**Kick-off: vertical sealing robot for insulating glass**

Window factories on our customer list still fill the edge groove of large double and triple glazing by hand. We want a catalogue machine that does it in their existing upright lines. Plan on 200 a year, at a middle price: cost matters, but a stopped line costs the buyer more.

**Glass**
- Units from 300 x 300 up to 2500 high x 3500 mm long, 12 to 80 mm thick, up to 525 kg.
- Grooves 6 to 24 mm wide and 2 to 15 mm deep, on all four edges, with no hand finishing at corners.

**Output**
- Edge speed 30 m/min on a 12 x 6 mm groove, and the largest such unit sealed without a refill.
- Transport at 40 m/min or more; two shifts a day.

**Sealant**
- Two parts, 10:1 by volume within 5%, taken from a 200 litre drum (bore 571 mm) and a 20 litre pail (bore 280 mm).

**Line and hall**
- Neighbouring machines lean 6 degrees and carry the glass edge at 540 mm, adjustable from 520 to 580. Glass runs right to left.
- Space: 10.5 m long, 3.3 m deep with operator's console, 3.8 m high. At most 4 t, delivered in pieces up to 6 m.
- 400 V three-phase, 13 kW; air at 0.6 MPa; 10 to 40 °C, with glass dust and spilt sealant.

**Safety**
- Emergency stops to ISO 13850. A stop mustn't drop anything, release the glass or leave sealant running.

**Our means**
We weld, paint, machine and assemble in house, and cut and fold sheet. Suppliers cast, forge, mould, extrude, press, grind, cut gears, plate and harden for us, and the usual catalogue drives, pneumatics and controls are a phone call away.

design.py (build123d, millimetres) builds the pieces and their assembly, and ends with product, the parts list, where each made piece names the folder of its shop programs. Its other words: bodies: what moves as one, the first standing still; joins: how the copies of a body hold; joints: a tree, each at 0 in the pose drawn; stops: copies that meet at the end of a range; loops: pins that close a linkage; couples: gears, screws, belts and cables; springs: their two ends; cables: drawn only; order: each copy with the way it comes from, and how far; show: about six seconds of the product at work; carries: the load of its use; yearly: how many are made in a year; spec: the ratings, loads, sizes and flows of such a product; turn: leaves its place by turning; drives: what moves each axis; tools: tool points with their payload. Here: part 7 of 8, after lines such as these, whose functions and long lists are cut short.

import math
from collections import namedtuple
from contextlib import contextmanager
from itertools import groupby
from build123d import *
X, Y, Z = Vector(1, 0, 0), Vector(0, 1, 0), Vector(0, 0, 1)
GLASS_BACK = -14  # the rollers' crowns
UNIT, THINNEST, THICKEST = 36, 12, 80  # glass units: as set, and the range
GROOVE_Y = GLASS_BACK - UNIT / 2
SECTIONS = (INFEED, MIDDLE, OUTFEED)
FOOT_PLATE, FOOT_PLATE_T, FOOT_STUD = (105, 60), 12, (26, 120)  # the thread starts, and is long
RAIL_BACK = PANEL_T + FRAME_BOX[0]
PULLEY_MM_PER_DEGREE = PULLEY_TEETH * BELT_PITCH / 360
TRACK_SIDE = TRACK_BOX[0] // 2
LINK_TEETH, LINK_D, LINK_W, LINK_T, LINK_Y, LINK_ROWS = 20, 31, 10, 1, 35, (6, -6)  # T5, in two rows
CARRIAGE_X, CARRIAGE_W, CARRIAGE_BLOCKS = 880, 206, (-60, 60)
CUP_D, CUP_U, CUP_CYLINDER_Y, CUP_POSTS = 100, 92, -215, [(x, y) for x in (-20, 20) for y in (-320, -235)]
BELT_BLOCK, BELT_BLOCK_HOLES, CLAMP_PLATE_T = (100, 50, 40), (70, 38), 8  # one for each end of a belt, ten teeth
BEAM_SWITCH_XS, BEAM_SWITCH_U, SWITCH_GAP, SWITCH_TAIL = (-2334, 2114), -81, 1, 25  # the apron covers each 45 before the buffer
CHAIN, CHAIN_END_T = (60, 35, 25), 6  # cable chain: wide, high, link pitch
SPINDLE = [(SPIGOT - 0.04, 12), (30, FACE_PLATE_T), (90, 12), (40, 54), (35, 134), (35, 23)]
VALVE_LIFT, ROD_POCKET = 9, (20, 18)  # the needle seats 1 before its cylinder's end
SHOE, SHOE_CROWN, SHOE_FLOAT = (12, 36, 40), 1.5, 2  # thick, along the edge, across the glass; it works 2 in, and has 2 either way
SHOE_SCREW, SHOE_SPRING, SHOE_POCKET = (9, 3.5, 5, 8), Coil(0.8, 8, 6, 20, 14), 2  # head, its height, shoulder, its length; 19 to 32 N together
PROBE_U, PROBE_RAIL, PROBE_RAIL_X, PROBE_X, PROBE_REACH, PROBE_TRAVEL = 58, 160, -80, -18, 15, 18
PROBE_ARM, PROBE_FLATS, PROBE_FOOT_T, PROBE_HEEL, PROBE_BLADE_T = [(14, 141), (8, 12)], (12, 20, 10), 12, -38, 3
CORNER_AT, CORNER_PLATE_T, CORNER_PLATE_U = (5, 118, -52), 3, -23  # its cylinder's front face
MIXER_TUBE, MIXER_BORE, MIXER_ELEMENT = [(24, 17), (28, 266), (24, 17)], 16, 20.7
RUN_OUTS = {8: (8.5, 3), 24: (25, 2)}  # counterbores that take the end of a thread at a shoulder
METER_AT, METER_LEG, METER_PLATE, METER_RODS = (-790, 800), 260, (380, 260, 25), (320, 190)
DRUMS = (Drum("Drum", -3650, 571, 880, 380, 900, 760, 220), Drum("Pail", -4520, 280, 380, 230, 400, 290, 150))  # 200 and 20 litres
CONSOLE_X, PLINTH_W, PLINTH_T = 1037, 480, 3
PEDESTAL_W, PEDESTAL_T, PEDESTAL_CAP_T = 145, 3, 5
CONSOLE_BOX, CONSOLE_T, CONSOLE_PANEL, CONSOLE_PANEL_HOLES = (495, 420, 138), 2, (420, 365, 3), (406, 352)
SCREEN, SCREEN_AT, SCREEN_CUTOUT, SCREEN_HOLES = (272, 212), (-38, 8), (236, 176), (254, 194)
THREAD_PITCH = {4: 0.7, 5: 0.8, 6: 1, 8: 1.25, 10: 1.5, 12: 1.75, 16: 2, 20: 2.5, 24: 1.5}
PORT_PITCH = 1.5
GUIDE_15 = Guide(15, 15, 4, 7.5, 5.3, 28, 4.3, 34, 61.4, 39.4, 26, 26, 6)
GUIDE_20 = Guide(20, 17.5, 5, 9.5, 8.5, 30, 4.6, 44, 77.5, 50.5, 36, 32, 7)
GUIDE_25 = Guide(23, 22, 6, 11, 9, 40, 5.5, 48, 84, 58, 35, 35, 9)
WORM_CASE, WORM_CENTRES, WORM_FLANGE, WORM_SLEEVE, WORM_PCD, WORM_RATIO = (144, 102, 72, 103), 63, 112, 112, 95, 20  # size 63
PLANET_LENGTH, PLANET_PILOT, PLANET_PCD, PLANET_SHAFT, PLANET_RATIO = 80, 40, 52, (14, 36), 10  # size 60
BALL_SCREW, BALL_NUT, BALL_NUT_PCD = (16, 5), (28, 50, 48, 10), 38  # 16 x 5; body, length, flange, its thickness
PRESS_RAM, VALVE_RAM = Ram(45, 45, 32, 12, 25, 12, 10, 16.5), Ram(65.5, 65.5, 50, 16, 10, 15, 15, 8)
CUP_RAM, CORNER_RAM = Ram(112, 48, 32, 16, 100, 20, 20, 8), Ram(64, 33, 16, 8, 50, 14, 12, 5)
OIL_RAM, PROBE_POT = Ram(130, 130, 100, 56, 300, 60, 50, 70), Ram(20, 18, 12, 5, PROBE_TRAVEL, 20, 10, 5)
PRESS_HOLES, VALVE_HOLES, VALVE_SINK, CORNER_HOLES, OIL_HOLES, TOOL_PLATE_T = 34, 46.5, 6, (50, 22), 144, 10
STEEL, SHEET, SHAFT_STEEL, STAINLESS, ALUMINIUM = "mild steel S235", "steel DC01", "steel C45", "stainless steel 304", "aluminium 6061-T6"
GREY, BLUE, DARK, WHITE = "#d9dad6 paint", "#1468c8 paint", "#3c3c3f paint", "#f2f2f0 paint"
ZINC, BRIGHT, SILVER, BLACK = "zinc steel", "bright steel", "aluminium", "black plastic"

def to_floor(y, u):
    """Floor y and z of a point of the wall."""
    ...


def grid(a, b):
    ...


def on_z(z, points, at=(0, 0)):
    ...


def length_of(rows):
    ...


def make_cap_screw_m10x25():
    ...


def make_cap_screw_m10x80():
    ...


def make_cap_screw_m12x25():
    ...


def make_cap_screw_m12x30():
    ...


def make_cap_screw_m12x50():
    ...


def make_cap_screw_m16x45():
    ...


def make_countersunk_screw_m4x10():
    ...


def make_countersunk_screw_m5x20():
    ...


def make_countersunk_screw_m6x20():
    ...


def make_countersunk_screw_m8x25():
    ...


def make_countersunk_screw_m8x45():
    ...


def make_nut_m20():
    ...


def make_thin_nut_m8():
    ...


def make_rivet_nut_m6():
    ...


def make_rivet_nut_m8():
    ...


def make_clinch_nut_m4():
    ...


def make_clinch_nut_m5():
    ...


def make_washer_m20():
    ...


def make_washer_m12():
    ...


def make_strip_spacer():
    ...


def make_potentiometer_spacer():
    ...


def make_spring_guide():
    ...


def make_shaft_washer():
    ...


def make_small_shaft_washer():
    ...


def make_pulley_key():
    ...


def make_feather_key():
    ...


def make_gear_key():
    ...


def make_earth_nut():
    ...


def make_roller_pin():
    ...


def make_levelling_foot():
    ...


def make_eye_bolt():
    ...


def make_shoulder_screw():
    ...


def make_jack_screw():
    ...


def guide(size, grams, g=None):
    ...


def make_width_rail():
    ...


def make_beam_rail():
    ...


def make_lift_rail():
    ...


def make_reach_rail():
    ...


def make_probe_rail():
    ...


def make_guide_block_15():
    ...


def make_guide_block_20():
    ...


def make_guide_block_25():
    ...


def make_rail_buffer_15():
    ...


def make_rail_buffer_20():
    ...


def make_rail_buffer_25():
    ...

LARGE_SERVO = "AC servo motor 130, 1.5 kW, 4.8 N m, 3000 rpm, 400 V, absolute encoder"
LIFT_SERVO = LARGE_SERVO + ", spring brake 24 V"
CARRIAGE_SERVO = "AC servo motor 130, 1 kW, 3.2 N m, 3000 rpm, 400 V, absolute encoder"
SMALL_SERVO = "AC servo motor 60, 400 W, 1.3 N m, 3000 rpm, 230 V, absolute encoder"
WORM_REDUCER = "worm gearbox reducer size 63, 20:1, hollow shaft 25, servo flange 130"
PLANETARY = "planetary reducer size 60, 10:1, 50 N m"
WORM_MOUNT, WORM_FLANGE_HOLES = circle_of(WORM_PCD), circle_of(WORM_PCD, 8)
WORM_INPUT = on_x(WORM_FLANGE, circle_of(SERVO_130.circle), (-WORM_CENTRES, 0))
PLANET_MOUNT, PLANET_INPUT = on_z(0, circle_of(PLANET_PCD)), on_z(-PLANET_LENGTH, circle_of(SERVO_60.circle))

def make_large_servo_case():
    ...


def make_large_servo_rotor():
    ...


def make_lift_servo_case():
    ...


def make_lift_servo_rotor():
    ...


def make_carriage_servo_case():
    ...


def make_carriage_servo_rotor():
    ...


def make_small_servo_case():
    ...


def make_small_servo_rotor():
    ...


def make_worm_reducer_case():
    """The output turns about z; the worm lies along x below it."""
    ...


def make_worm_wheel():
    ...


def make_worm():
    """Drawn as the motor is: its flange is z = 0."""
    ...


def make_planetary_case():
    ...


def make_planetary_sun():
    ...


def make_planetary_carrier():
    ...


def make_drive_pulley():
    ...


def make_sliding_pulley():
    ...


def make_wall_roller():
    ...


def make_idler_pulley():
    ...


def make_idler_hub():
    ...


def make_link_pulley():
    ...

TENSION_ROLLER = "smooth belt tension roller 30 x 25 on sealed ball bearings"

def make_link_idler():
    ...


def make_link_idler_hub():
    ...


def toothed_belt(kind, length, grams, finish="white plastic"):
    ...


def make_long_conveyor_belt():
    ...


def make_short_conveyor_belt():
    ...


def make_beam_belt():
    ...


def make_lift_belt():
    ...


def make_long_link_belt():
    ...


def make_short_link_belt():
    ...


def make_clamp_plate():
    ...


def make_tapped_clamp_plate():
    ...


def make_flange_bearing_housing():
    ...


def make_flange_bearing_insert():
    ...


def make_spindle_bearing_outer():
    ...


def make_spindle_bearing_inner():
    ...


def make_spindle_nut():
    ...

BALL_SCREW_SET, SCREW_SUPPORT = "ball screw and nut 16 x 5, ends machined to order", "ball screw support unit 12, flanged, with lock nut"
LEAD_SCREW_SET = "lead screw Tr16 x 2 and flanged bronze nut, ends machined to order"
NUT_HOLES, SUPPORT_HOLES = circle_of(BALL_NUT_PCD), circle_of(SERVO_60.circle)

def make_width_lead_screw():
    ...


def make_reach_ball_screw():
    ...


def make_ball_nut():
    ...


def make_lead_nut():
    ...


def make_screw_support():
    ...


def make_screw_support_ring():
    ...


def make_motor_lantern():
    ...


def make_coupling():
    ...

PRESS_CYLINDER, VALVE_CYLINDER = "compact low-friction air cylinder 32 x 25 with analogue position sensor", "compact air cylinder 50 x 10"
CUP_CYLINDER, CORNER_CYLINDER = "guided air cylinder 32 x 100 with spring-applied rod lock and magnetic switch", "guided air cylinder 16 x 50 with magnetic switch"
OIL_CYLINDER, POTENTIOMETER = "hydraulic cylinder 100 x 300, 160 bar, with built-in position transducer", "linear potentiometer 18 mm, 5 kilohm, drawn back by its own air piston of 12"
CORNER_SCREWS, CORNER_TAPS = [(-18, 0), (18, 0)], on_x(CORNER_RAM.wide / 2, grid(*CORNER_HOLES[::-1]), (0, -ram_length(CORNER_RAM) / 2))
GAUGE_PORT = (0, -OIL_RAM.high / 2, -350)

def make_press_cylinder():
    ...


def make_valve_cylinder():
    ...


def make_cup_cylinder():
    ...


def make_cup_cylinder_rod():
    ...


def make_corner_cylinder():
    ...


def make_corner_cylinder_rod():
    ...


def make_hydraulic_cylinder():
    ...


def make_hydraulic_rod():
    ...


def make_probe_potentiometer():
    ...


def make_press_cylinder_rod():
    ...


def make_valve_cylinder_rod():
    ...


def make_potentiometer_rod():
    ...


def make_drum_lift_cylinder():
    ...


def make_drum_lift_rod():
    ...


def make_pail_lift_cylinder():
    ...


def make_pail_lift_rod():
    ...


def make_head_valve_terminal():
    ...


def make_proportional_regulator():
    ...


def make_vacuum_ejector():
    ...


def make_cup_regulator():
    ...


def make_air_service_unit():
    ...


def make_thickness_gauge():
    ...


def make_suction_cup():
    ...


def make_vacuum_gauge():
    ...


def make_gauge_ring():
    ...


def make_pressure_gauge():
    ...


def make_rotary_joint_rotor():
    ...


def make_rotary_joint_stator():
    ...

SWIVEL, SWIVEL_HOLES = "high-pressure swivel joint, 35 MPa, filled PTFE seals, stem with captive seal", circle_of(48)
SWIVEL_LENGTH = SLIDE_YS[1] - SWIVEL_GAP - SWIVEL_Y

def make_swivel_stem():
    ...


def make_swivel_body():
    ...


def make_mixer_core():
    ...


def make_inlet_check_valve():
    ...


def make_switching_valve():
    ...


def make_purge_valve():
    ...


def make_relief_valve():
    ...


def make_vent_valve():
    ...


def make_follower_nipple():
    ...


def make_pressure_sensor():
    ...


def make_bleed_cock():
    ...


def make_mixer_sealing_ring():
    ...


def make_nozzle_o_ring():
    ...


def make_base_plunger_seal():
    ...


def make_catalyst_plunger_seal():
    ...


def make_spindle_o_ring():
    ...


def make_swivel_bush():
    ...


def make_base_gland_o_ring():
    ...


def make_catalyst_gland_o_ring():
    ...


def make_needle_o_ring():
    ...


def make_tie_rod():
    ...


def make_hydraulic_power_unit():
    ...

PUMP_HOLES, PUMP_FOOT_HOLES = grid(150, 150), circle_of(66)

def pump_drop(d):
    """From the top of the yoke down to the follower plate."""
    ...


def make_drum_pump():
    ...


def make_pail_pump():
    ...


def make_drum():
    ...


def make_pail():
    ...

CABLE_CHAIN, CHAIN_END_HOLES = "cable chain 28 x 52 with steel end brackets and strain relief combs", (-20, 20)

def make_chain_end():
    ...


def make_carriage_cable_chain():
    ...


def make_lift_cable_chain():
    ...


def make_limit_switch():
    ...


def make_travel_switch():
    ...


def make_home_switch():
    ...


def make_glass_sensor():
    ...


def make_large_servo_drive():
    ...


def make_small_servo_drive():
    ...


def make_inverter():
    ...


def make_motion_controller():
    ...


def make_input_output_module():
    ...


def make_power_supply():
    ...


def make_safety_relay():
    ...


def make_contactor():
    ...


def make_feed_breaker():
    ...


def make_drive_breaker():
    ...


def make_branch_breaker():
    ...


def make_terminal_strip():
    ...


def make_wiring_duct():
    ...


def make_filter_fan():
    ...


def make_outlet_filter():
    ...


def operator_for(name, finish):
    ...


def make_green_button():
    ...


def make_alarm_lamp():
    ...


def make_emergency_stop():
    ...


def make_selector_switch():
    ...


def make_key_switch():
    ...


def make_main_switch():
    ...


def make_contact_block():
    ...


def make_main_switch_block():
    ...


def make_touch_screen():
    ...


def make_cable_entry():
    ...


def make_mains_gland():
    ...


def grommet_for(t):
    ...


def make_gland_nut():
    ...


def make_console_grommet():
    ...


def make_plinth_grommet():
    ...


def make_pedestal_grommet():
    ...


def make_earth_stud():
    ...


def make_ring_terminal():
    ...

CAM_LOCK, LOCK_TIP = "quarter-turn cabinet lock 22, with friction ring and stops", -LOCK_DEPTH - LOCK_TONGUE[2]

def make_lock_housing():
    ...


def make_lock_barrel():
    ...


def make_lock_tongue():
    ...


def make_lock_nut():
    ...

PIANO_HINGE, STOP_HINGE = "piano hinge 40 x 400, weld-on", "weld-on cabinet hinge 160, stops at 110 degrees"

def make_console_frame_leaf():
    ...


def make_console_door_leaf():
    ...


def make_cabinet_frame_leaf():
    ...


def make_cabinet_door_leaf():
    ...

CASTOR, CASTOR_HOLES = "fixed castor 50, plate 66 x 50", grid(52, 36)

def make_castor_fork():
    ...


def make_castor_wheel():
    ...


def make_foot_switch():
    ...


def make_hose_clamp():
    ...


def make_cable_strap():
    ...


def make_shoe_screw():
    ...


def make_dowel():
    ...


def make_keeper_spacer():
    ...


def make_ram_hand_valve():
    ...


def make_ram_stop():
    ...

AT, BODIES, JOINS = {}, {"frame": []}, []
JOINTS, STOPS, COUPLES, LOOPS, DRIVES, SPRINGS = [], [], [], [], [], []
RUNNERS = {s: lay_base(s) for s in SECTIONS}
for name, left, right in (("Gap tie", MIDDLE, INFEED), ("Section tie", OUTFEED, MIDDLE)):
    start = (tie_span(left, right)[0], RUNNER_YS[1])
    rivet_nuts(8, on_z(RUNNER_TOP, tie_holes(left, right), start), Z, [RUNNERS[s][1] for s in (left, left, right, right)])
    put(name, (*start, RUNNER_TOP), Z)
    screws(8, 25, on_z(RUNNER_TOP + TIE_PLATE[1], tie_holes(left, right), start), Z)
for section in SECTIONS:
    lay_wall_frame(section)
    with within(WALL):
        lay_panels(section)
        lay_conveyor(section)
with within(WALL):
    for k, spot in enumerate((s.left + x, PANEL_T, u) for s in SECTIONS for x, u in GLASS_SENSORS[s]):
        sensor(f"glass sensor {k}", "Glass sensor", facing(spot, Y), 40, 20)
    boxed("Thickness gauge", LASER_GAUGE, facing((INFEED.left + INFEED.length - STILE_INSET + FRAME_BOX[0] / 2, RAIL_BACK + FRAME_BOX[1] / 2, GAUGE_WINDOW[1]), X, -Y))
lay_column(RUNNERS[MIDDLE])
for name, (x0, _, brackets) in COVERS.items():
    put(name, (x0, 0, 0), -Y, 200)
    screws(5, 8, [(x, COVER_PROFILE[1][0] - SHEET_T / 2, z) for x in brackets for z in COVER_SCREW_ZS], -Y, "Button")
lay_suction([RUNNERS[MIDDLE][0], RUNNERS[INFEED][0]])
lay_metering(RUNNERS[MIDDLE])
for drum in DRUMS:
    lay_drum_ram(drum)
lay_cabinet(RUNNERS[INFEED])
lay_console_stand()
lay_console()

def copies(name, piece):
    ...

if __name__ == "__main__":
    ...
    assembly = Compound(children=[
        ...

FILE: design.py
        *copies("Cap screw M10x25", make_cap_screw_m10x25()),  # Cap screw M10x25
        *copies("Cap screw M10x80", make_cap_screw_m10x80()),  # Cap screw M10x80
        *copies("Cap screw M12x25", make_cap_screw_m12x25()),  # Cap screw M12x25
        *copies("Cap screw M12x30", make_cap_screw_m12x30()),  # Cap screw M12x30
        *copies("Cap screw M12x50", make_cap_screw_m12x50()),  # Cap screw M12x50
        *copies("Cap screw M16x45", make_cap_screw_m16x45()),  # Cap screw M16x45
        *copies("Countersunk screw M4x10", make_countersunk_screw_m4x10()),  # Countersunk screw M4x10
        *copies("Countersunk screw M5x20", make_countersunk_screw_m5x20()),  # Countersunk screw M5x20
        *copies("Countersunk screw M6x20", make_countersunk_screw_m6x20()),  # Countersunk screw M6x20
        *copies("Countersunk screw M8x25", make_countersunk_screw_m8x25()),  # Countersunk screw M8x25
        *copies("Countersunk screw M8x45", make_countersunk_screw_m8x45()),  # Countersunk screw M8x45
        *copies("Nut M20", make_nut_m20()),  # Nut M20
        *copies("Thin nut M8", make_thin_nut_m8()),  # Thin nut M8
        *copies("Rivet nut M6", make_rivet_nut_m6()),  # Rivet nut M6
        *copies("Rivet nut M8", make_rivet_nut_m8()),  # Rivet nut M8
        *copies("Clinch nut M4", make_clinch_nut_m4()),  # Clinch nut M4
        *copies("Clinch nut M5", make_clinch_nut_m5()),  # Clinch nut M5
        *copies("Washer M20", make_washer_m20()),  # Washer M20
        *copies("Washer M12", make_washer_m12()),  # Washer M12
        *copies("Strip spacer", make_strip_spacer()),  # Strip spacer
        *copies("Keeper spacer", make_keeper_spacer()),  # Keeper spacer
        *copies("Potentiometer spacer", make_potentiometer_spacer()),  # Potentiometer spacer
        *copies("Spring guide", make_spring_guide()),  # Spring guide
        *copies("Shaft washer", make_shaft_washer()),  # Shaft washer
        *copies("Small shaft washer", make_small_shaft_washer()),  # Small shaft washer
        *copies("Pulley key", make_pulley_key()),  # Pulley key
        *copies("Feather key", make_feather_key()),  # Feather key
        *copies("Gear key", make_gear_key()),  # Gear key
        *copies("Earth nut", make_earth_nut()),  # Earth nut
        *copies("Roller pin", make_roller_pin()),  # Roller pin
        *copies("Levelling foot", make_levelling_foot()),  # Levelling foot
        *copies("Eye bolt", make_eye_bolt()),  # Eye bolt
        *copies("Shoulder screw", make_shoulder_screw()),  # Shoulder screw
        *copies("Shoe screw", make_shoe_screw()),  # Shoe screw
        *copies("Dowel", make_dowel()),  # Dowel
        *copies("Jack screw", make_jack_screw()),  # Jack screw
        *copies("Width rail", make_width_rail()),  # Width rail
        *copies("Beam rail", make_beam_rail()),  # Beam rail
        *copies("Lift rail", make_lift_rail()),  # Lift rail
        *copies("Reach rail", make_reach_rail()),  # Reach rail
        *copies("Probe rail", make_probe_rail()),  # Probe rail
        *copies("Guide block 15", make_guide_block_15()),  # Guide block 15
        *copies("Guide block 20", make_guide_block_20()),  # Guide block 20
        *copies("Guide block 25", make_guide_block_25()),  # Guide block 25
        *copies("Rail buffer 15", make_rail_buffer_15()),  # Rail buffer 15
        *copies("Rail buffer 20", make_rail_buffer_20()),  # Rail buffer 20
        *copies("Rail buffer 25", make_rail_buffer_25()),  # Rail buffer 25
        *copies("Large servo case", make_large_servo_case()),  # Large servo case
        *copies("Large servo rotor", make_large_servo_rotor()),  # Large servo rotor
        *copies("Lift servo case", make_lift_servo_case()),  # Lift servo case
        *copies("Lift servo rotor", make_lift_servo_rotor()),  # Lift servo rotor
        *copies("Carriage servo case", make_carriage_servo_case()),  # Carriage servo case
        *copies("Carriage servo rotor", make_carriage_servo_rotor()),  # Carriage servo rotor
        *copies("Small servo case", make_small_servo_case()),  # Small servo case
        *copies("Small servo rotor", make_small_servo_rotor()),  # Small servo rotor
        *copies("Worm reducer case", make_worm_reducer_case()),  # Worm reducer case
        *copies("Worm wheel", make_worm_wheel()),  # Worm wheel
        *copies("Worm", make_worm()),  # Worm
        *copies("Planetary case", make_planetary_case()),  # Planetary case
        *copies("Planetary sun", make_planetary_sun()),  # Planetary sun
        *copies("Planetary carrier", make_planetary_carrier()),  # Planetary carrier
        *copies("Drive pulley", make_drive_pulley()),  # Drive pulley
        *copies("Sliding pulley", make_sliding_pulley()),  # Sliding pulley
        *copies("Wall roller", make_wall_roller()),  # Wall roller
        *copies("Idler pulley", make_idler_pulley()),  # Idler pulley

        *copies("Idler hub", make_idler_hub()),  # Idler hub
        *copies("Link pulley", make_link_pulley()),  # Link pulley
        *copies("Link idler", make_link_idler()),  # Link idler
        *copies("Link idler hub", make_link_idler_hub()),  # Link idler hub
        *copies("Long conveyor belt", make_long_conveyor_belt()),  # Long conveyor belt
        *copies("Short conveyor belt", make_short_conveyor_belt()),  # Short conveyor belt
        *copies("Beam belt", make_beam_belt()),  # Beam belt
        *copies("Lift belt", make_lift_belt()),  # Lift belt
        *copies("Long link belt", make_long_link_belt()),  # Long link belt
        *copies("Short link belt", make_short_link_belt()),  # Short link belt
        *copies("Clamp plate", make_clamp_plate()),  # Clamp plate
        *copies("Tapped clamp plate", make_tapped_clamp_plate()),  # Tapped clamp plate
        *copies("Flange bearing housing", make_flange_bearing_housing()),  # Flange bearing housing
        *copies("Flange bearing insert", make_flange_bearing_insert()),  # Flange bearing insert
        *copies("Spindle bearing outer", make_spindle_bearing_outer()),  # Spindle bearing outer
        *copies("Spindle bearing inner", make_spindle_bearing_inner()),  # Spindle bearing inner
        *copies("Spindle nut", make_spindle_nut()),  # Spindle nut
        *copies("Width lead screw", make_width_lead_screw()),  # Width lead screw
        *copies("Reach ball screw", make_reach_ball_screw()),  # Reach ball screw
        *copies("Ball nut", make_ball_nut()),  # Ball nut
        *copies("Lead nut", make_lead_nut()),  # Lead nut
        *copies("Screw support", make_screw_support()),  # Screw support
        *copies("Screw support ring", make_screw_support_ring()),  # Screw support ring
        *copies("Motor lantern", make_motor_lantern()),  # Motor lantern
        *copies("Coupling", make_coupling()),  # Coupling
        *copies("Press cylinder", make_press_cylinder()),  # Press cylinder
        *copies("Valve cylinder", make_valve_cylinder()),  # Valve cylinder
        *copies("Cup cylinder", make_cup_cylinder()),  # Cup cylinder
        *copies("Cup cylinder rod", make_cup_cylinder_rod()),  # Cup cylinder rod
        *copies("Corner cylinder", make_corner_cylinder()),  # Corner cylinder
        *copies("Corner cylinder rod", make_corner_cylinder_rod()),  # Corner cylinder rod
        *copies("Hydraulic cylinder", make_hydraulic_cylinder()),  # Hydraulic cylinder
        *copies("Hydraulic rod", make_hydraulic_rod()),  # Hydraulic rod
        *copies("Probe potentiometer", make_probe_potentiometer()),  # Probe potentiometer
        *copies("Press cylinder rod", make_press_cylinder_rod()),  # Press cylinder rod
        *copies("Valve cylinder rod", make_valve_cylinder_rod()),  # Valve cylinder rod
        *copies("Potentiometer rod", make_potentiometer_rod()),  # Potentiometer rod
        *copies("Drum lift cylinder", make_drum_lift_cylinder()),  # Drum lift cylinder
        *copies("Drum lift rod", make_drum_lift_rod()),  # Drum lift rod
        *copies("Pail lift cylinder", make_pail_lift_cylinder()),  # Pail lift cylinder
        *copies("Pail lift rod", make_pail_lift_rod()),  # Pail lift rod
        *copies("Head valve terminal", make_head_valve_terminal()),  # Head valve terminal
        *copies("Proportional regulator", make_proportional_regulator()),  # Proportional regulator
        *copies("Vacuum ejector", make_vacuum_ejector()),  # Vacuum ejector
        *copies("Cup regulator", make_cup_regulator()),  # Cup regulator
        *copies("Air service unit", make_air_service_unit()),  # Air service unit
        *copies("Ram hand valve", make_ram_hand_valve()),  # Ram hand valve
        *copies("Thickness gauge", make_thickness_gauge()),  # Thickness gauge
        *copies("Suction cup", make_suction_cup()),  # Suction cup
        *copies("Vacuum gauge", make_vacuum_gauge()),  # Vacuum gauge
        *copies("Gauge ring", make_gauge_ring()),  # Gauge ring
        *copies("Pressure gauge", make_pressure_gauge()),  # Pressure gauge
        *copies("Rotary joint rotor", make_rotary_joint_rotor()),  # Rotary joint rotor
        *copies("Rotary joint stator", make_rotary_joint_stator()),  # Rotary joint stator
        *copies("Swivel stem", make_swivel_stem()),  # Swivel stem
        *copies("Swivel body", make_swivel_body()),  # Swivel body
        *copies("Swivel bush", make_swivel_bush()),  # Swivel bush
        *copies("Mixer core", make_mixer_core()),  # Mixer core
        *copies("Inlet check valve", make_inlet_check_valve()),  # Inlet check valve
        *copies("Switching valve", make_switching_valve()),  # Switching valve
        *copies("Purge valve", make_purge_valve()),  # Purge valve
        *copies("Relief valve", make_relief_valve()),  # Relief valve
        *copies("Vent valve", make_vent_valve()),  # Vent valve
        *copies("Pressure sensor", make_pressure_sensor()),  # Pressure sensor
        *copies("Bleed cock", make_bleed_cock()),  # Bleed cock
        *copies("Follower nipple", make_follower_nipple()),  # Follower nipple
        *copies("Mixer sealing ring", make_mixer_sealing_ring()),  # Mixer sealing ring
        *copies("Nozzle O ring", make_nozzle_o_ring()),  # Nozzle O ring
        *copies("Base plunger seal", make_base_plunger_seal()),  # Base plunger seal
        *copies("Catalyst plunger seal", make_catalyst_plunger_seal()),  # Catalyst plunger seal
        *copies("Spindle O ring", make_spindle_o_ring()),  # Spindle O ring
        *copies("Base gland O ring", make_base_gland_o_ring()),  # Base gland O ring
        *copies("Catalyst gland O ring", make_catalyst_gland_o_ring()),  # Catalyst gland O ring
        *copies("Needle O ring", make_needle_o_ring()),  # Needle O ring
        *copies("Tie rod", make_tie_rod()),  # Tie rod
        *copies("Hydraulic power unit", make_hydraulic_power_unit()),  # Hydraulic power unit
        *copies("Drum pump", make_drum_pump()),  # Drum pump
        *copies("Pail pump", make_pail_pump()),  # Pail pump
        *copies("Drum", make_drum()),  # Drum
        *copies("Pail", make_pail()),  # Pail
        *copies("Chain end", make_chain_end()),  # Chain end
        *copies("Carriage cable chain", make_carriage_cable_chain()),  # Carriage cable chain
        *copies("Lift cable chain", make_lift_cable_chain()),  # Lift cable chain
        *copies("Hose clamp", make_hose_clamp()),  # Hose clamp
        *copies("Cable strap", make_cable_strap()),  # Cable strap
        *copies("Limit switch", make_limit_switch()),  # Limit switch
        *copies("Travel switch", make_travel_switch()),  # Travel switch
        *copies("Home switch", make_home_switch()),  # Home switch
        *copies("Glass sensor", make_glass_sensor()),  # Glass sensor
        *copies("Large servo drive", make_large_servo_drive()),  # Large servo drive
        *copies("Small servo drive", make_small_servo_drive()),  # Small servo drive
        *copies("Inverter", make_inverter()),  # Inverter
        *copies("Motion controller", make_motion_controller()),  # Motion controller
        *copies("Input output module", make_input_output_module()),  # Input output module
        *copies("Power supply", make_power_supply()),  # Power supply
        *copies("Safety relay", make_safety_relay()),  # Safety relay
        *copies("Contactor", make_contactor()),  # Contactor
        *copies("Feed breaker", make_feed_breaker()),  # Feed breaker
        *copies("Drive breaker", make_drive_breaker()),  # Drive breaker
        *copies("Branch breaker", make_branch_breaker()),  # Branch breaker
        *copies("Terminal strip", make_terminal_strip()),  # Terminal strip
        *copies("Wiring duct", make_wiring_duct()),  # Wiring duct
        *copies("Filter fan", make_filter_fan()),  # Filter fan
        *copies("Outlet filter", make_outlet_filter()),  # Outlet filter
        *copies("Green button", make_green_button()),  # Green button
        *copies("Alarm lamp", make_alarm_lamp()),  # Alarm lamp
        *copies("Emergency stop", make_emergency_stop()),  # Emergency stop
        *copies("Ram stop", make_ram_stop()),  # Ram stop
        *copies("Selector switch", make_selector_switch()),  # Selector switch
        *copies("Key switch", make_key_switch()),  # Key switch
        *copies("Main switch", make_main_switch()),  # Main switch
        *copies("Contact block", make_contact_block()),  # Contact block
        *copies("Main switch block", make_main_switch_block()),  # Main switch block
        *copies("Touch screen", make_touch_screen()),  # Touch screen
        *copies("Cable entry", make_cable_entry()),  # Cable entry
        *copies("Mains gland", make_mains_gland()),  # Mains gland
        *copies("Gland nut", make_gland_nut()),  # Gland nut
        *copies("Console grommet", make_console_grommet()),  # Console grommet
        *copies("Plinth grommet", make_plinth_grommet()),  # Plinth grommet
        *copies("Pedestal grommet", make_pedestal_grommet()),  # Pedestal grommet
        *copies("Earth stud", make_earth_stud()),  # Earth stud
        *copies("Ring terminal", make_ring_terminal()),  # Ring terminal
        *copies("Lock housing", make_lock_housing()),  # Lock housing
        *copies("Lock barrel", make_lock_barrel()),  # Lock barrel
        *copies("Lock tongue", make_lock_tongue()),  # Lock tongue
        *copies("Lock nut", make_lock_nut()),  # Lock nut
        *copies("Console frame leaf", make_console_frame_leaf()),  # Console frame leaf
        *copies("Console door leaf", make_console_door_leaf()),  # Console door leaf
        *copies("Cabinet frame leaf", make_cabinet_frame_leaf()),  # Cabinet frame leaf
        *copies("Cabinet door leaf", make_cabinet_door_leaf()),  # Cabinet door leaf
        *copies("Castor fork", make_castor_fork()),  # Castor fork
        *copies("Castor wheel", make_castor_wheel()),  # Castor wheel
        *copies("Foot switch", make_foot_switch()),  # Foot switch
    ])


# ================================================================ product
def male(d, start, way, length, pitch=None):
    return [{"male": True, "d": d, "pitch": pitch or THREAD_PITCH[d], "from": list(start), "to": list(Vector(start) + way * length)}]


def female(d, points, way, depth, pitch=None):
    return [{**male(d, p, way, depth, pitch)[0], "male": False} for p in points]


def bought(name, finish=None, grams=None, threads=None, material=None, **words):
    given = {"finish": finish, "grams": grams, "threads": threads, "material": material, **words}
    return {"bought": name, **{word: value for word, value in given.items() if value}}


def made(material, finish, threads=None):
    return {"material": material, "finish": finish, **({"threads": threads} if threads else {})}


PORT_STUD = male(20, (0, 0, 0), -Z, 14, PORT_PITCH)  # ISO 9974

PIECES = {
    "Sleeper": made(STEEL, GREY),
    "Foot plate": made(STEEL, GREY),
    "Long runner": made(STEEL, GREY),
    "Short runner": made(STEEL, GREY),
    "Gap tie": made(STEEL, GREY),
    "Section tie": made(STEEL, GREY),
    "Post pad": made(STEEL, GREY),
    "Post shoe": made(STEEL, GREY),
    "Column pad": made(STEEL, GREY),
    "Column shoe": made(STEEL, WHITE),
    "Bearer": made(STEEL, GREY),
    "Cable tray": made(SHEET, GREY),
    "Column bearer": made(STEEL, GREY),
    "Post": made(STEEL, GREY),
    "Long wall rail": made(STEEL, GREY),
    "Short wall rail": made(STEEL, GREY),
    "Long seam rail": made(STEEL, GREY),
    "Short seam rail": made(STEEL, GREY),
    "Wall stile": made(STEEL, GREY),
    "Column stile": made(STEEL, GREY),
    "Gauge stile": made(STEEL, GREY),
    "Brace lug": made(STEEL, GREY),
    "Brace tube": made(STEEL, GREY),
    "Brace plug": made(STEEL, GREY),
    "Infeed lower panel 1": made(STEEL, DARK),
    "Infeed upper panel 1": made(STEEL, DARK),
    "Infeed lower panel 2": made(STEEL, DARK),
    "Infeed upper panel 2": made(STEEL, DARK),
    "Infeed lower panel 3": made(STEEL, DARK),
    "Infeed upper panel 3": made(STEEL, DARK),
    "Infeed lower panel 4": made(STEEL, DARK),
    "Infeed upper panel 4": made(STEEL, DARK),
    "Middle lower panel 1": made(STEEL, DARK),
    "Middle upper panel 1": made(STEEL, DARK),
    "Middle lower panel 2": made(STEEL, DARK),
    "Middle upper panel 2": made(STEEL, DARK),
    "Middle lower panel 3": made(STEEL, DARK),
    "Middle upper panel 3": made(STEEL, DARK),
    "Outfeed lower panel 1": made(STEEL, DARK),
    "Outfeed upper panel 1": made(STEEL, DARK),
    "Outfeed lower panel 2": made(STEEL, DARK),
    "Outfeed upper panel 2": made(STEEL, DARK),
    "Outfeed lower panel 3": made(STEEL, DARK),
    "Outfeed upper panel 3": made(STEEL, DARK),
    "Roller holder": made("PA6", BLACK),
    "Long track": made(STEEL, GREY),
    "Short track": made(STEEL, GREY),
    "Long wear strip": made("HDPE", "white plastic"),
    "Short wear strip": made("HDPE", "white plastic"),
    "Long track cover": made(SHEET, BLUE),
    "Short track cover": made(SHEET, BLUE),
    "V block": made("TPU", "#7d1f2b plastic"),
    "Reducer plate": made(STEEL, GREY),
    "Bearing plate": made(STEEL, GREY),
    "Idler plate": made(STEEL, GREY),
    "Tension lug": made(STEEL, GREY),
    "Reducer ring": made(STEEL, ZINC),
    "Track stay": made(STEEL, GREY),
    "Stay pad": made(STEEL, GREY),
    "Track riser": made(STEEL, GREY),
    "Track saddle": made(STEEL, ZINC),
    "Track arm": made(STEEL, GREY),
    "Screw plate": made(STEEL, GREY),
    "Gap wheel bracket": made(STEEL, GREY),
    "Gap wheel": made("acetal (POM)", "#e0322c plastic"),
    "Conveyor shaft": made(SHAFT_STEEL, BRIGHT),
    "Pulley shaft": made(SHAFT_STEEL, BRIGHT),
    "Idler spacer": made(STEEL, ZINC),
    "Infeed cover": made(SHEET, BLUE),
    "Middle cover": made(SHEET, BLUE),
    "Outfeed cover": made(SHEET, BLUE),
    "Cover bracket": made(STEEL, GREY),
    "Chain trough": made(SHEET, BLUE),
    "Trough cover": made(SHEET, BLUE),
    "Suction beam": made("aluminium 6063-T6", SILVER),
    "Beam bracket": made(STEEL, GREY),
    "Beam pad": made(STEEL, GREY),
    "Beam drive plate": made(STEEL, GREY),
    "Beam idler plate": made(STEEL, GREY),
    "Beam guard plate": made(STEEL, GREY),
    "Switch tab": made(STEEL, GREY),
    "Carriage deck": made(ALUMINIUM, SILVER),
    "Carriage apron": made(ALUMINIUM, SILVER),
    "Belt block": made(ALUMINIUM, SILVER),
    "Cup post": made(ALUMINIUM, SILVER),
    "Cup stem": made(ALUMINIUM, SILVER, female(8, [(0, 0, 0)], Z, 16)),
    "Chain bracket": made(STEEL, ZINC),
    "Hood": made(STAINLESS, "polished stainless steel"),
    "Left hood side": made(STAINLESS, "polished stainless steel"),
    "Right hood side": made(STAINLESS, "polished stainless steel"),
    "Column": made(STEEL, WHITE),
    "Rail seat": made(STEEL, GREY),
    "Hose bracket": made(STEEL, GREY),
    "Column leg": made(STEEL, WHITE),
    "Column idler leg": made(STEEL, WHITE),
    "Column cheek": made(STEEL, WHITE),
    "Column drive cheek": made(STEEL, WHITE),
    "Column cap": made(STEEL, WHITE),
    "Column tie": made(STEEL, WHITE),
    "Tie flange": made(STEEL, WHITE),
    "Chain anchor": made(STEEL, WHITE),
    "Lift plate": made(ALUMINIUM, SILVER),
    "Reach bulkhead": made(ALUMINIUM, SILVER),
    "Slide plate": made(ALUMINIUM, SILVER),
    "Nut carrier": made(ALUMINIUM, SILVER),
    "Nut plate": made(ALUMINIUM, SILVER),
    "Swivel plate": made(ALUMINIUM, SILVER),
    "Spindle housing": made(ALUMINIUM, SILVER),
    "Turn motor plate": made(ALUMINIUM, SILVER),
    "Pinion guard": made(STAINLESS, BRIGHT),
    "Spindle": made("stainless steel 303", BRIGHT, male(35, (0, 0, length_of(SPINDLE[:-1])), Z, SPINDLE[-1][1], 1.5) + female(20, [(0, 0, length_of(SPINDLE))], -Z, 25, PORT_PITCH)),
    "Turn gear": made(SHAFT_STEEL, "blackened steel"),
    "Turn pinion": made("alloy steel 42CrMo4", "blackened steel"),
    "Face plate": made(ALUMINIUM, SILVER),
    "Valve block": made(STAINLESS, BRIGHT),
    "Valve needle": made("stainless steel 303", BRIGHT, male(10, (0, 0, 0), Z, 11.5)),
    "Nozzle arm": made(STAINLESS, BRIGHT),
    "Nozzle": made(STAINLESS, BRIGHT),
    "Nozzle spout": made(STAINLESS, BRIGHT),
    "Nozzle shoe": made("acetal (POM)", "white plastic"),
    "Shoe spring": made(STAINLESS, BRIGHT),
    "Lip bracket": made(STAINLESS, BRIGHT),
    "Lip": made("acetal (POM)", "white plastic"),
    "Probe foot": made(ALUMINIUM, SILVER, female(8, [(PROBE_X, 0, PROBE_U)], -Y, PROBE_FOOT_T - RUN_OUTS[8][1])),
    "Spring post": made(ALUMINIUM, SILVER),
    "Probe spring": made(STAINLESS, BRIGHT),
    "Probe arm": made("stainless steel 303", BRIGHT, male(8, (0, 0, length_of(PROBE_ARM)), -Z, 10)),
    "Probe blade": made("stainless steel 420", BRIGHT),
    "Corner plate": made(STAINLESS, BRIGHT),
    "Mixer tube": made(STAINLESS, BRIGHT, male(24, (0, 0, 0), Z, 14.5) + male(24, (0, 0, length_of(MIXER_TUBE)), -Z, 14.5)),
    "Mixing block": made(STAINLESS, BRIGHT, female(24, [(0, RUN_OUTS[24][1], 0)], Y, 16)),
    "Metering leg": made(STEEL, GREY),
    "Metering base": made(STEEL, GREY, female(20, on_z(0, grid(*METER_RODS)), Z, METER_PLATE[2])),
    "Metering guard": made(SHEET, WHITE),
    "Metering head": made("structural steel S355", WHITE),
    "Manifold": made(STEEL, "nickel"),
    "Base barrel": made("structural steel S355", "nickel"),
    "Catalyst barrel": made("structural steel S355", "nickel"),
    "Base gland": made("phosphor bronze", "bronze"),
    "Catalyst gland": made("phosphor bronze", "bronze"),
    "Base plunger": made("hardened shaft steel", "chrome"),
    "Catalyst plunger": made("hardened shaft steel", "chrome"),
    "Metering pillar": made(STEEL, WHITE),
    "Crosshead": made("structural steel S355", ZINC),
    "Plunger keeper": made(STEEL, ZINC),
    "Drum ram base": made(STEEL, BLUE),
    "Drum clamp": made(STEEL, ZINC),
    "Ram post": made(STEEL, BLUE),
    "Drum yoke": made(STEEL, BLUE),
    "Drum follower": made(ALUMINIUM, SILVER),
    "Drum wiper": made("rubber NBR", "black rubber"),
    "Drum wiper ring": made(STEEL, ZINC),
    "Pail ram base": made(STEEL, BLUE),
    "Pail yoke": made(STEEL, BLUE),
    "Pail follower": made(ALUMINIUM, SILVER),
    "Pail wiper": made("rubber NBR", "black rubber"),
    "Pail wiper ring": made(STEEL, ZINC),
    "Cabinet shell": made(SHEET, GREY),
    "Cabinet floor": made(STEEL, GREY),
    "Cabinet roof": made(STEEL, GREY),
    "Cabinet door": made(SHEET, GREY),
    "Back plate": made(STEEL, ZINC),
    "Back plate boss": made(STEEL, GREY),
    "Plinth top": made(SHEET, BLUE),
    "Plinth side": made(SHEET, BLUE),
    "Ballast bar": made(STEEL, BLUE),
    "Castor plate": made(STEEL, BLUE),
    "Pedestal side": made(SHEET, BLUE),
    "Pedestal front": made(SHEET, BLUE),
    "Pedestal back": made(SHEET, BLUE),
    "Pedestal cap": made(STEEL, BLUE),
    "Pedestal lug": made(STEEL, BLUE),
    "Console lug": made(STEEL, WHITE),
    "Console doubler": made(STEEL, WHITE),
    "Console bezel": made(SHEET, WHITE),
    "Console box": made(SHEET, WHITE),
    "Console top": made(SHEET, WHITE),
    "Console panel": made("aluminium 5052-H32", "#e2e2df paint"),
    "Console door": made(SHEET, WHITE),
    "Button screw M4x8": bought("ISO7380 M4x8"),
    "Button screw M5x8": bought("ISO7380 M5x8"),
    "Button screw M6x10": bought("ISO7380 M6x10"),
    "Button screw M6x45": bought("ISO7380 M6x45"),
    "Cap screw M4x10": bought("ISO4762 M4x10"),
    "Cap screw M4x16": bought("ISO4762 M4x16"),
    "Cap screw M4x30": bought("ISO4762 M4x30"),
    "Cap screw M4x50": bought("ISO4762 M4x50"),
    "Cap screw M5x12": bought("ISO4762 M5x12"),
    "Cap screw M5x16": bought("ISO4762 M5x16"),
    "Cap screw M5x20": bought("ISO4762 M5x20"),
    "Cap screw M5x35": bought("ISO4762 M5x35"),
    "Cap screw M5x55": bought("ISO4762 M5x55"),
    "Cap screw M5x100": bought("ISO4762 M5x100"),
    "Cap screw M6x16": bought("ISO4762 M6x16"),
    "Cap screw M6x30": bought("ISO4762 M6x30"),
    "Cap screw M6x45": bought("ISO4762 M6x45"),
    "Cap screw M6x60": bought("ISO4762 M6x60"),
    "Cap screw M6x75": bought("ISO4762 M6x75"),
    "Cap screw M6x150": bought("ISO4762 M6x150"),
    "Cap screw M8x20": bought("ISO4762 M8x20"),
    "Cap screw M8x25": bought("ISO4762 M8x25"),
    "Cap screw M8x45": bought("ISO4762 M8x45"),
    "Cap screw M10x25": bought("ISO4762 M10x25"),
    "Cap screw M10x80": bought("ISO4762 M10x80"),
    "Cap screw M12x25": bought("ISO4762 M12x25"),
    "Cap screw M12x30": bought("ISO4762 M12x30"),
    "Cap screw M12x50": bought("ISO4762 M12x50"),
    "Cap screw M16x45": bought("ISO4762 M16x45"),
    "Countersunk screw M4x10": bought("ISO10642 M4x10"),
    "Countersunk screw M5x20": bought("ISO10642 M5x20"),
    "Countersunk screw M6x20": bought("ISO10642 M6x20"),
    "Countersunk screw M8x25": bought("ISO10642 M8x25"),
    "Countersunk screw M8x45": bought("ISO10642 M8x45"),
    "Nut M20": bought("ISO4032 M20"),
    "Thin nut M8": bought("ISO4035 M8"),
    "Rivet nut M6": bought("blind rivet nut M6, countersunk, grip 3.5 to 6, steel", ZINC, 4, female(6, [(0, 0, -5)], -Z, 7)),
    "Rivet nut M8": bought("blind rivet nut M8, countersunk, grip 3.5 to 6, steel", ZINC, 7, female(8, [(0, 0, -6)], -Z, 9)),
    "Clinch nut M4": bought("CLINCH M4"),
    "Clinch nut M5": bought("CLINCH M5"),
    "Washer M20": bought("ISO7089 M20"),
    "Washer M12": bought("ISO7089 M12"),
    "Strip spacer": bought("spacer sleeve 6.4 x 12 x 32", ZINC, 20),
    "Keeper spacer": bought("spacer sleeve 6.4 x 12 x 10", ZINC, 6),
    "Potentiometer spacer": bought("spacer sleeve 4.3 x 7 x 25", ZINC, 5),
    "Spring guide": bought("spacer sleeve 4.3 x 7 x 20", ZINC, 4),
    "Shaft washer": bought("shaft end washer 8.4 x 36 x 3", ZINC, 22),
    "Small shaft washer": bought("shaft end washer 5.3 x 20 x 2", ZINC, 5),
    "Pulley key": bought("parallel key DIN 6885 A 8 x 7 x 140", BRIGHT, 61),
    "Feather key": bought("parallel key DIN 6885 A 8 x 7 x 110", BRIGHT, 48),
    "Gear key": bought("parallel key DIN 6885 A 10 x 8 x 26", BRIGHT, 15),
    "Earth nut": bought("ISO7040 M6"),
    "Roller pin": bought("grooved pin ISO 8745 6 x 20", BRIGHT, 4.4),
    "Levelling foot": bought("steel levelling foot M20 x 120, base 90", ZINC, 690, male(20, (0, 0, FOOT_STUD[0]), Z, FOOT_STUD[1])),
    "Eye bolt": bought("eye bolt DIN 444 M20 x 100", ZINC, 330, male(20, (0, 0, 25), Z, 75)),
    "Shoulder screw": bought("shoulder screw ISO 7379 12 x 25, M10", "blackened steel", 42, male(10, (0, 0, -25), -Z, 10)),
    "Shoe screw": bought("stainless shoulder screw 5 x 8, M4, low head", BRIGHT, 3.5, male(4, (0, 0, -SHOE_SCREW[3]), -Z, 7), STAINLESS),
    "Dowel": bought("dowel pin ISO 8734 4 m6 x 12, stainless", BRIGHT, 1.2),
    "Jack screw": bought("ISO4026 M8x60"),
    "Width rail": guide(20, 350),
    "Beam rail": guide(20, 10100),
    "Lift rail": guide(25, 9400),
    "Reach rail": guide(15, 840),
    "Probe rail": guide(15, 230),
    "Guide block 15": guide(15, 180, GUIDE_15),
    "Guide block 20": guide(20, 300, GUIDE_20),
    "Guide block 25": guide(25, 510, GUIDE_25),
    "Rail buffer 15": bought("end stop for a size 15 rail, steel with a polyurethane rim", BLACK, 10, material=STEEL),
    "Rail buffer 20": bought("end stop for a size 20 rail, steel with a polyurethane rim", BLACK, 22, material=STEEL),
    "Rail buffer 25": bought("end stop for a size 25 rail, steel with a polyurethane rim", BLACK, 24, material=STEEL),
    "Large servo case": bought(LARGE_SERVO, "black paint", 6000),
    "Large servo rotor": bought(LARGE_SERVO, BRIGHT, 2200),
    "Lift servo case": bought(LIFT_SERVO, "black paint", 7600),
    "Lift servo rotor": bought(LIFT_SERVO, BRIGHT, 2500),
    "Carriage servo case": bought(CARRIAGE_SERVO, "black paint", 4100),
    "Carriage servo rotor": bought(CARRIAGE_SERVO, BRIGHT, 1400),
    "Small servo case": bought(SMALL_SERVO, "black paint", 950),
    "Small servo rotor": bought(SMALL_SERVO, BRIGHT, 350),
    "Worm reducer case": bought(WORM_REDUCER, SILVER, 3900, female(8, on_z(WORM_CASE[3] / 2, WORM_FLANGE_HOLES), -Z, 16) + female(8, on_z(-WORM_CASE[3] / 2, WORM_FLANGE_HOLES), Z, 16) + female(8, WORM_INPUT, -X, 15), "aluminium A380"),
    "Worm wheel": bought(WORM_REDUCER, "blackened steel", 1700),
    "Worm": bought(WORM_REDUCER, BRIGHT, 600),
    "Planetary case": bought(PLANETARY, SILVER, 650, female(5, PLANET_MOUNT, -Z, 12) + female(5, PLANET_INPUT, Z, 12)),
    "Planetary sun": bought(PLANETARY, BRIGHT, 80),
    "Planetary carrier": bought(PLANETARY, BRIGHT, 270, female(5, [(0, 0, PLANET_SHAFT[1] - 0.5)], -Z, 12)),
    "Drive pulley": bought("flanged timing pulley AT10, 32 teeth, 25 wide, bore 25 with keyway", SILVER, 580, material=ALUMINIUM),
    "Sliding pulley": bought("flanged timing pulley AT10, 32 teeth, 25 wide, long hub 40, bore 25 with keyway", SILVER, 660, material=ALUMINIUM),
    "Wall roller": bought("guide roller for glass conveyors, acetal, 64 x 14, bore 6", "white plastic", 22, material="acetal (POM)"),
    "Idler pulley": bought("flanged idler pulley AT10, 32 teeth, 25 wide, on sealed ball bearings", SILVER, 520, material=ALUMINIUM),
    "Idler hub": bought("flanged idler pulley AT10, 32 teeth, 25 wide, on sealed ball bearings", BRIGHT, 220, female(12, [(0, 0, TRACK_SIDE)], -Z, 25)),
    "Link pulley": bought("twin timing pulley T5, 20 teeth, flanged, clamp hub 12", SILVER, 60, material=ALUMINIUM),
    "Link idler": bought(TENSION_ROLLER, SILVER, 40),
    "Link idler hub": bought(TENSION_ROLLER, BRIGHT, 65, female(8, [(0, 0, RAIL_BACK - LINK_Y)], -Z, 14)),
    "Long conveyor belt": toothed_belt("AT10, 25 wide, nylon-faced teeth, pin-lock joint", 7300, 1150),
    "Short conveyor belt": toothed_belt("AT10, 25 wide, nylon-faced teeth, pin-lock joint", 5200, 820),
    "Beam belt": toothed_belt("AT10, 25 wide, open-ended", 10300, 1620),
    "Lift belt": toothed_belt("AT10, 25 wide, open-ended", 6390, 1000, BLACK),
    "Long link belt": toothed_belt("T5, 10 wide, welded endless", 2905, 70),
    "Short link belt": toothed_belt("T5, 10 wide, welded endless", 3785, 90),
    "Clamp plate": bought("toothed clamp plate for AT10 belts, 25 wide, 100 long, plain holes", ZINC, 300, material=STEEL),
    "Tapped clamp plate": bought("toothed clamp plate for AT10 belts, 25 wide, 100 long, tapped M5", ZINC, 300, female(5, on_z(0, grid(*BELT_BLOCK_HOLES)), Z, CLAMP_PLATE_T), STEEL),
    "Flange bearing housing": bought("oval flanged bearing unit UCFL208, shaft 40", "#2f5a48 paint", 1200, material="cast iron"),
    "Flange bearing insert": bought("oval flanged bearing unit UCFL208, shaft 40", BRIGHT, 640),
    "Spindle bearing outer": bought("angular contact ball bearing 7207, 35 x 72 x 17, sealed", BRIGHT, 170, material="bearing steel"),
    "Spindle bearing inner": bought("angular contact ball bearing 7207, 35 x 72 x 17, sealed", BRIGHT, 110, material="bearing steel"),
    "Spindle nut": bought("lock nut KM7, M35 x 1.5, with locking insert", "blackened steel", 55, female(35, [(0, 0, 0)], Z, 8, 1.5)),
    "Width lead screw": bought(LEAD_SCREW_SET, BRIGHT, 380, male(12, (0, 0, 25), Z, 8, 1)),
    "Reach ball screw": bought(BALL_SCREW_SET, BRIGHT, 520, male(12, (0, 0, 25), Z, 8, 1)),
    "Ball nut": bought(BALL_SCREW_SET, "grey steel", 220, female(5, on_z(0, NUT_HOLES), Z, BALL_NUT[3])),
    "Lead nut": bought(LEAD_SCREW_SET, "bronze", 260, female(5, on_z(0, NUT_HOLES), Z, BALL_NUT[3]), "phosphor bronze"),
    "Screw support": bought(SCREW_SUPPORT, "blackened steel", 450),
    "Screw support ring": bought(SCREW_SUPPORT, BRIGHT, 110, female(12, [(0, 0, 25)], Z, 8, 1)),
    "Motor lantern": bought("motor housing for a ball screw support, flange 60", "black paint", 260, material=ALUMINIUM),
    "Coupling": bought("jaw coupling 30, clamp hubs 10 and 14", SILVER, 60, material=ALUMINIUM),
    "Press cylinder": bought(PRESS_CYLINDER, SILVER, 190, female(5, on_z(0, grid(PRESS_HOLES, PRESS_HOLES)), -Z, 12)),
    "Valve cylinder": bought(VALVE_CYLINDER, SILVER, 420),
    "Cup cylinder": bought(CUP_CYLINDER, SILVER, 1900),
    "Cup cylinder rod": bought(CUP_CYLINDER, BRIGHT, 1000, male(8, (0, 0, CUP_RAM.tip + TOOL_PLATE_T), Z, 12)),
    "Corner cylinder": bought(CORNER_CYLINDER, SILVER, 380, female(5, CORNER_TAPS, -X, 10)),
    "Corner cylinder rod": bought(CORNER_CYLINDER, BRIGHT, 190, female(5, on_z(CORNER_RAM.tip + TOOL_PLATE_T, CORNER_SCREWS), -Z, TOOL_PLATE_T)),
    "Hydraulic cylinder": bought(OIL_CYLINDER, BLUE, 31000, female(12, [GAUGE_PORT], Y, 12)),
    "Hydraulic rod": bought(OIL_CYLINDER, "chrome", 11000, male(20, (0, 0, OIL_RAM.tip), Z, 24)),
    "Probe potentiometer": bought(POTENTIOMETER, BLACK, 50, material=ALUMINIUM),
    "Press cylinder rod": bought(PRESS_CYLINDER, BRIGHT, 70, female(8, [(0, 0, PRESS_RAM.tip)], -Z, 16)),
    "Valve cylinder rod": bought(VALVE_CYLINDER, BRIGHT, 140, female(10, [(0, 0, VALVE_RAM.tip - 3)], -Z, 17)),
    "Potentiometer rod": bought(POTENTIOMETER, BRIGHT, 8, female(4, [(0, 0, PROBE_POT.tip)], -Z, 8)),
    "Drum lift cylinder": bought("air cylinder 80 x 900, foot flange, pilot-operated check valves in its ports", SILVER, 9500),
    "Drum lift rod": bought("air cylinder 80 x 900, foot flange, pilot-operated check valves in its ports", "chrome", 6800, female(16, [(0, 0, 30)], -Z, 32)),
    "Pail lift cylinder": bought("air cylinder 80 x 400, foot flange, pilot-operated check valves in its ports", SILVER, 6200),
    "Pail lift rod": bought("air cylinder 80 x 400, foot flange, pilot-operated check valves in its ports", "chrome", 3700, female(16, [(0, 0, 30)], -Z, 32)),
    "Head valve terminal": bought("valve terminal, 4 monostable solenoid valves 5/2, 24 V, with sensor inputs", "#3d5f8f plastic", 520),
    "Proportional regulator": bought("proportional air pressure regulator 0 to 0.9 MPa, 24 V", WHITE, 350),
    "Vacuum ejector": bought("vacuum ejector with solenoid valves 24 V and vacuum switch", BLACK, 260),
    "Cup regulator": bought("precision air regulator G1/8, set to 0.1 MPa", SILVER, 110),
    "Air service unit": bought("air service unit G1/2: lockable shut-off, filter, two outlets ahead of its dump valve, five regulators and five solenoid valves 24 V", SILVER, 3200),
    "Ram hand valve": bought("hand lever valve 5/3 G1/4, springs back to closed centre, with a blow-off button", SILVER, 520),
    "Thickness gauge": bought("laser thickness gauge 24 V, 4 to 20 mA", BLACK, 180),
    "Suction cup": bought("vacuum suction cup 100 mm, flat, M12 spigot, 265 N", "grey rubber", 150, male(12, (0, 0, 0), -Z, 10), "rubber NBR"),
    "Vacuum gauge": bought("vacuum gauge 40, panel mounting", WHITE, 70, male(40, (0, 0, 0), -Z, 16, 1.5)),
    "Gauge ring": bought("panel ring M40 x 1.5", BLACK, 6, female(40, [(0, 0, 0)], Z, 6, 1.5), "PA6"),
    "Pressure gauge": bought("pressure gauge 100, 0 to 160 bar, back entry", "chrome", 420, male(12, (0, 0, 0), -Z, 10)),
    "Rotary joint rotor": bought("through-bore rotary joint 40, 6 air ways and 12 slip rings 2 A", SILVER, 600, material=ALUMINIUM),
    "Rotary joint stator": bought("through-bore rotary joint 40, 6 air ways and 12 slip rings 2 A", "black paint", 750, material=ALUMINIUM),
    "Swivel stem": bought(SWIVEL, BRIGHT, 260, male(20, (0, 0, 0), -Z, 18, PORT_PITCH), STAINLESS),
    "Swivel body": bought(SWIVEL, BRIGHT, 1100, female(5, on_z(SWIVEL_LENGTH, SWIVEL_HOLES), -Z, 12) + female(24, [(0, 0, SWIVEL_LENGTH - RUN_OUTS[24][1])], -Z, 16), STAINLESS),

    "Swivel bush": bought("flanged rubber bush 11 x 12 with a bonded steel sleeve for M5", "black rubber", 4),
    "Mixer core": bought("static mixer core 16, 15 elements, removable", BRIGHT, 70, material=STAINLESS),
    "Inlet check valve": bought("sealant check valve 35 MPa, flow from the hose union to the stud, M20 x 1.5 with captive seal", ZINC, 260, PORT_STUD),
    "Switching valve": bought("air-operated coaxial sealant valve 2/2, 35 MPa, spring closed, M20 x 1.5 with captive seal, hose union", ZINC, 900, PORT_STUD),
    "Purge valve": bought("air-operated coaxial sealant valve 3/2, 35 MPa, check valve in its outlet, M20 x 1.5 with captive seal, hose unions", ZINC, 950, PORT_STUD),
    "Relief valve": bought("sealant relief valve set to 25 MPa, M20 x 1.5 with captive seal, hose union", ZINC, 240, PORT_STUD),
    "Vent valve": bought("bleed valve 70 MPa, M10 x 1 taper", BRIGHT, 22, male(10, (0, 0, 0), -Z, 12, 1)),
    "Pressure sensor": bought("pressure sensor 40 MPa, 4 to 20 mA, M12 x 1.5 with captive seal", BRIGHT, 110, male(12, (0, 0, 0), -Z, 10, PORT_PITCH)),
    "Bleed cock": bought("bleed cock M12 with captive seal and tommy bar", ZINC, 110, male(12, (0, 0, 0), -Z, 13)),
    "Follower nipple": bought("hose nipple with non-return valve, M12 with captive seal", ZINC, 55, male(12, (0, 0, 0), -Z, 14)),
    "Mixer sealing ring": bought("flat sealing ring DIN 7603 24 x 29 x 2, aluminium", SILVER, 1.1, material="aluminium 1050-H14"),
    "Nozzle O ring": bought("ORING 12x2", material="rubber FKM"),
    "Base plunger seal": bought("rod seal 70 x 80 x 8, FKM lips on a fabric heel, 25 MPa", "brown rubber", 16, material="rubber FKM"),
    "Catalyst plunger seal": bought("rod seal 22 x 30 x 8, FKM lips on a fabric heel, 25 MPa", "brown rubber", 4.5, material="rubber FKM"),
    "Spindle O ring": bought("ORING 21x2", material="rubber FKM"),
    "Base gland O ring": bought("ORING 80x2", material="rubber FKM"),
    "Catalyst gland O ring": bought("ORING 30x2", material="rubber FKM"),
    "Needle O ring": bought("ORING 9x2", material="rubber FKM"),
    "Tie rod": bought("ROD M20x910"),
    "Hydraulic power unit": bought("hydraulic power unit 4 kW, 400 V, 80 l tank, 100 bar, proportional relief, check and direction valves 24 V", "#5d6f80 paint", 185000),
    "Drum pump": bought("air-driven piston pump 55:1 for 200 l drums, with a safety valve of 0.6 MPa at its air inlet", SILVER, 68000, female(8, on_z(-pump_drop(DRUMS[0]), PUMP_FOOT_HOLES), Z, 20)),
    "Pail pump": bought("air-driven piston pump 35:1 for 20 l pails", SILVER, 32000, female(8, on_z(-pump_drop(DRUMS[1]), PUMP_FOOT_HOLES), Z, 20)),
    "Drum": bought("open-head steel drum 200 l, base compound", "#24508f paint", 19000, prop=True),
    "Pail": bought("steel pail 20 l, catalyst", "black paint", 1800, prop=True),
    "Chain end": bought(CABLE_CHAIN, ZINC, 110, female(5, [(0, 0, z) for z in CHAIN_END_HOLES], -Y, CHAIN_END_T - 0.1), STEEL),
    "Carriage cable chain": bought(CABLE_CHAIN, BLACK, 2300, material="PA6-GF30"),
    "Lift cable chain": bought(CABLE_CHAIN, BLACK, 2700, material="PA6-GF30"),
    "Hose clamp": bought("twin hose clamp 29 and 14, two halves of polypropylene", BLACK, 160, material="PP"),
    "Cable strap": bought("strain relief bar for six leads", BLACK, 10, material="PA6"),
    "Limit switch": bought("inductive proximity switch M12 x 1, long, 4 mm on all metals, 24 V PNP, with lock nut", "nickel", 40, male(12, (0, 0, 0), -Z, 48, 1), "brass"),
    "Travel switch": bought("inductive proximity switch M12 x 1, 6 mm on all metals, 24 V PNP, with lock nut", "nickel", 35, male(12, (0, 0, 0), -Z, SWITCH_TAIL, 1), "brass"),
    "Home switch": bought("inductive proximity switch M12 x 1, 24 V PNP, with lock nut", "nickel", 30, male(12, (0, 0, 0), -Z, 12, 1), "brass"),
    "Glass sensor": bought("laser switch M12 x 1 for clear glass, 10 to 400 mm, 24 V PNP, with lock nut", BLACK, 30, male(12, (0, 0, 0), -Z, 6, 1)),
    "Large servo drive": bought("servo drive 1.5 kW, 400 V, 14 A peak, safe torque off, brake output", "dark grey plastic", 1800),
    "Small servo drive": bought("servo drive 400 W, 230 V, 9 A peak, safe torque off", "dark grey plastic", 1000),
    "Inverter": bought("frequency inverter 4 kW, 400 V", "dark grey plastic", 2400),
    "Motion controller": bought("motion controller, 16 axes, 24 V", "light grey plastic", 700),
    "Input output module": bought("control module, 32 inputs, 24 outputs, 8 analogue channels, 24 V", "light grey plastic", 450),
    "Power supply": bought("power supply 24 V 10 A", SILVER, 1000),
    "Safety relay": bought("safety relay, two channels, 24 V", "yellow plastic", 300),
    "Contactor": bought("contactor 50 A, coil 24 V", "light grey plastic", 850),
    "Feed breaker": bought("circuit breaker C50, three poles, 400 V", "white plastic", 380),
    "Drive breaker": bought("circuit breaker C32, three poles, 400 V", "white plastic", 380),
    "Branch breaker": bought("circuit breaker C10, two poles, 230 V", "white plastic", 250),
    "Terminal strip": bought("terminal strip on DIN rail, 100 ways, with earth terminals", "grey plastic", 1300),
    "Wiring duct": bought("slotted wiring duct 40 x 60 with lid", "grey plastic", 420, material="PVC"),
    "Filter fan": bought("filter fan 150, 24 V 6 W", "light grey plastic", 480),
    "Outlet filter": bought("outlet filter 150", "light grey plastic", 150),
    "Green button": operator_for("push button 22, green, 24 V", "#17a078 plastic"),
    "Alarm lamp": operator_for("signal lamp with buzzer 22, red, 24 V", "red plastic"),
    "Emergency stop": operator_for("emergency stop 22, mushroom 40, turn to release", "red plastic"),
    "Ram stop": bought("emergency stop station, two break contacts", "#c0281e plastic", 220),
    "Selector switch": operator_for("selector switch 22, two positions, 24 V", BLACK),
    "Key switch": operator_for("key switch 22, two positions, 24 V", "chrome"),
    "Main switch": operator_for("main switch handle 22, lockable, 400 V 63 A", "red plastic"),
    "Contact block": bought("mounting collar with contact block for 22 mm operators", BLACK, 30, female(22, [(0, 0, 0)], Z, 20, 1), "PA6"),
    "Main switch block": bought("switch disconnector 400 V 63 A for a 22 mm handle", "light grey plastic", 320, female(22, [(0, 0, 0)], Z, 20, 1), "PA6"),
    "Touch screen": bought("touch screen 10 inch, 24 V 12 W, brass inserts M4", "#62676b plastic", 1100, female(4, on_z(0, grid(*SCREEN_HOLES)), Z, 7), "ABS"),
    "Cable entry": bought("split cable entry frame 480, with lips that seal and grip the cables", BLACK, 380, material="PA6-GF30"),
    "Mains gland": bought("cable gland M40 x 1.5, cable 22 to 32 mm, nylon, IP68", "light grey plastic", 80, male(40, (0, 0, 0), -Z, 14, 1.5), "PA6"),
    "Gland nut": bought("lock nut M40 x 1.5 for a cable gland, nylon", "light grey plastic", 10, female(40, [(0, 0, 0)], Z, 9.5, 1.5), "PA6"),
    "Console grommet": grommet_for(CONSOLE_T),
    "Plinth grommet": grommet_for(PLINTH_T),
    "Pedestal grommet": grommet_for(PEDESTAL_CAP_T),
    "Earth stud": bought("weld stud M6 x 10, ISO 13918 PT, steel 4.8, copper plated", "copper", 2, male(6, (0, 0, 2), Z, 8), STEEL),
    "Ring terminal": bought("insulated cable lug for an M6 stud, 6 mm2", "tin", 2, material="copper"),
    "Lock housing": bought(CAM_LOCK, "chrome", 50, male(22, (0, 0, 0), -Z, 20, 1), "zinc"),
    "Lock barrel": bought(CAM_LOCK, "chrome", 22, female(5, [(0, 0, LOCK_TIP + 0.2)], Z, 11), "zinc"),
    "Lock tongue": bought("tongue 45 for a quarter-turn lock, square 8", ZINC, 22, material=STEEL),
    "Lock nut": bought("panel nut M22 x 1, steel", ZINC, 10, female(22, [(0, 0, 0)], Z, 5, 1), STEEL),
    "Console frame leaf": bought(PIANO_HINGE, "#c9c9c4 paint", 170, material=STEEL),
    "Console door leaf": bought(PIANO_HINGE, "#c9c9c4 paint", 130, material=STEEL),
    "Cabinet frame leaf": bought(STOP_HINGE, GREY, 210, material=STEEL),
    "Cabinet door leaf": bought(STOP_HINGE, GREY, 75, material=STEEL),
    "Castor fork": bought(CASTOR, ZINC, 130),
    "Castor wheel": bought(CASTOR, "white plastic", 45, material="PA6"),
    "Foot switch": bought("foot switch with guard, 24 V", "orange paint", 1100),
}
PIECES = {name: piece if "bought" in piece else {"folder": name.lower().replace(" ", "_"), **piece} for name, piece in PIECES.items()}


def conveying(mm):
    """Belts and suction carriage, after the glass has gone mm toward the outfeed."""
    return {"carriage": -mm, **{f"{s.name.lower()} belts": mm / PULLEY_MM_PER_DEGREE for s in SECTIONS}}


def widths(mm):
    return {f"{s.name.lower()} width": mm for s in SECTIONS}


SHOWN_WIDTH, SHOWN_HEIGHT, CUP_ON = 1900, 2000, THINNEST - UNIT
OPEN, SHUT = {"valve": -VALVE_LIFT, "shoe": -SHOE_FLOAT, "probe": -6}, {"valve": 0, "shoe": 0}
CORNER = {"lift": -CORNER_PLATE_U}  # with the nozzle at the leading edge, the corner plate then slides under the glass

product = {
    "name": "Insulating glass sealing robot",
    "yearly": 200,
    "pieces": PIECES,
    "bodies": BODIES,
    "joins": JOINS,
    "joints": JOINTS,
    "stops": STOPS,
    "loops": LOOPS,
    "couples": COUPLES,
    "springs": SPRINGS,
    "drives": DRIVES,
    "tools": [
        {"on": "Nozzle-1", "at": [0, *to_floor(GROOVE_Y, 0)], "payload_kg": 2},
        {"on": "Suction cup-1", "at": [CARRIAGE_X, *to_floor(GLASS_BACK - THINNEST, CUP_U)], "payload_kg": 10},
    ],
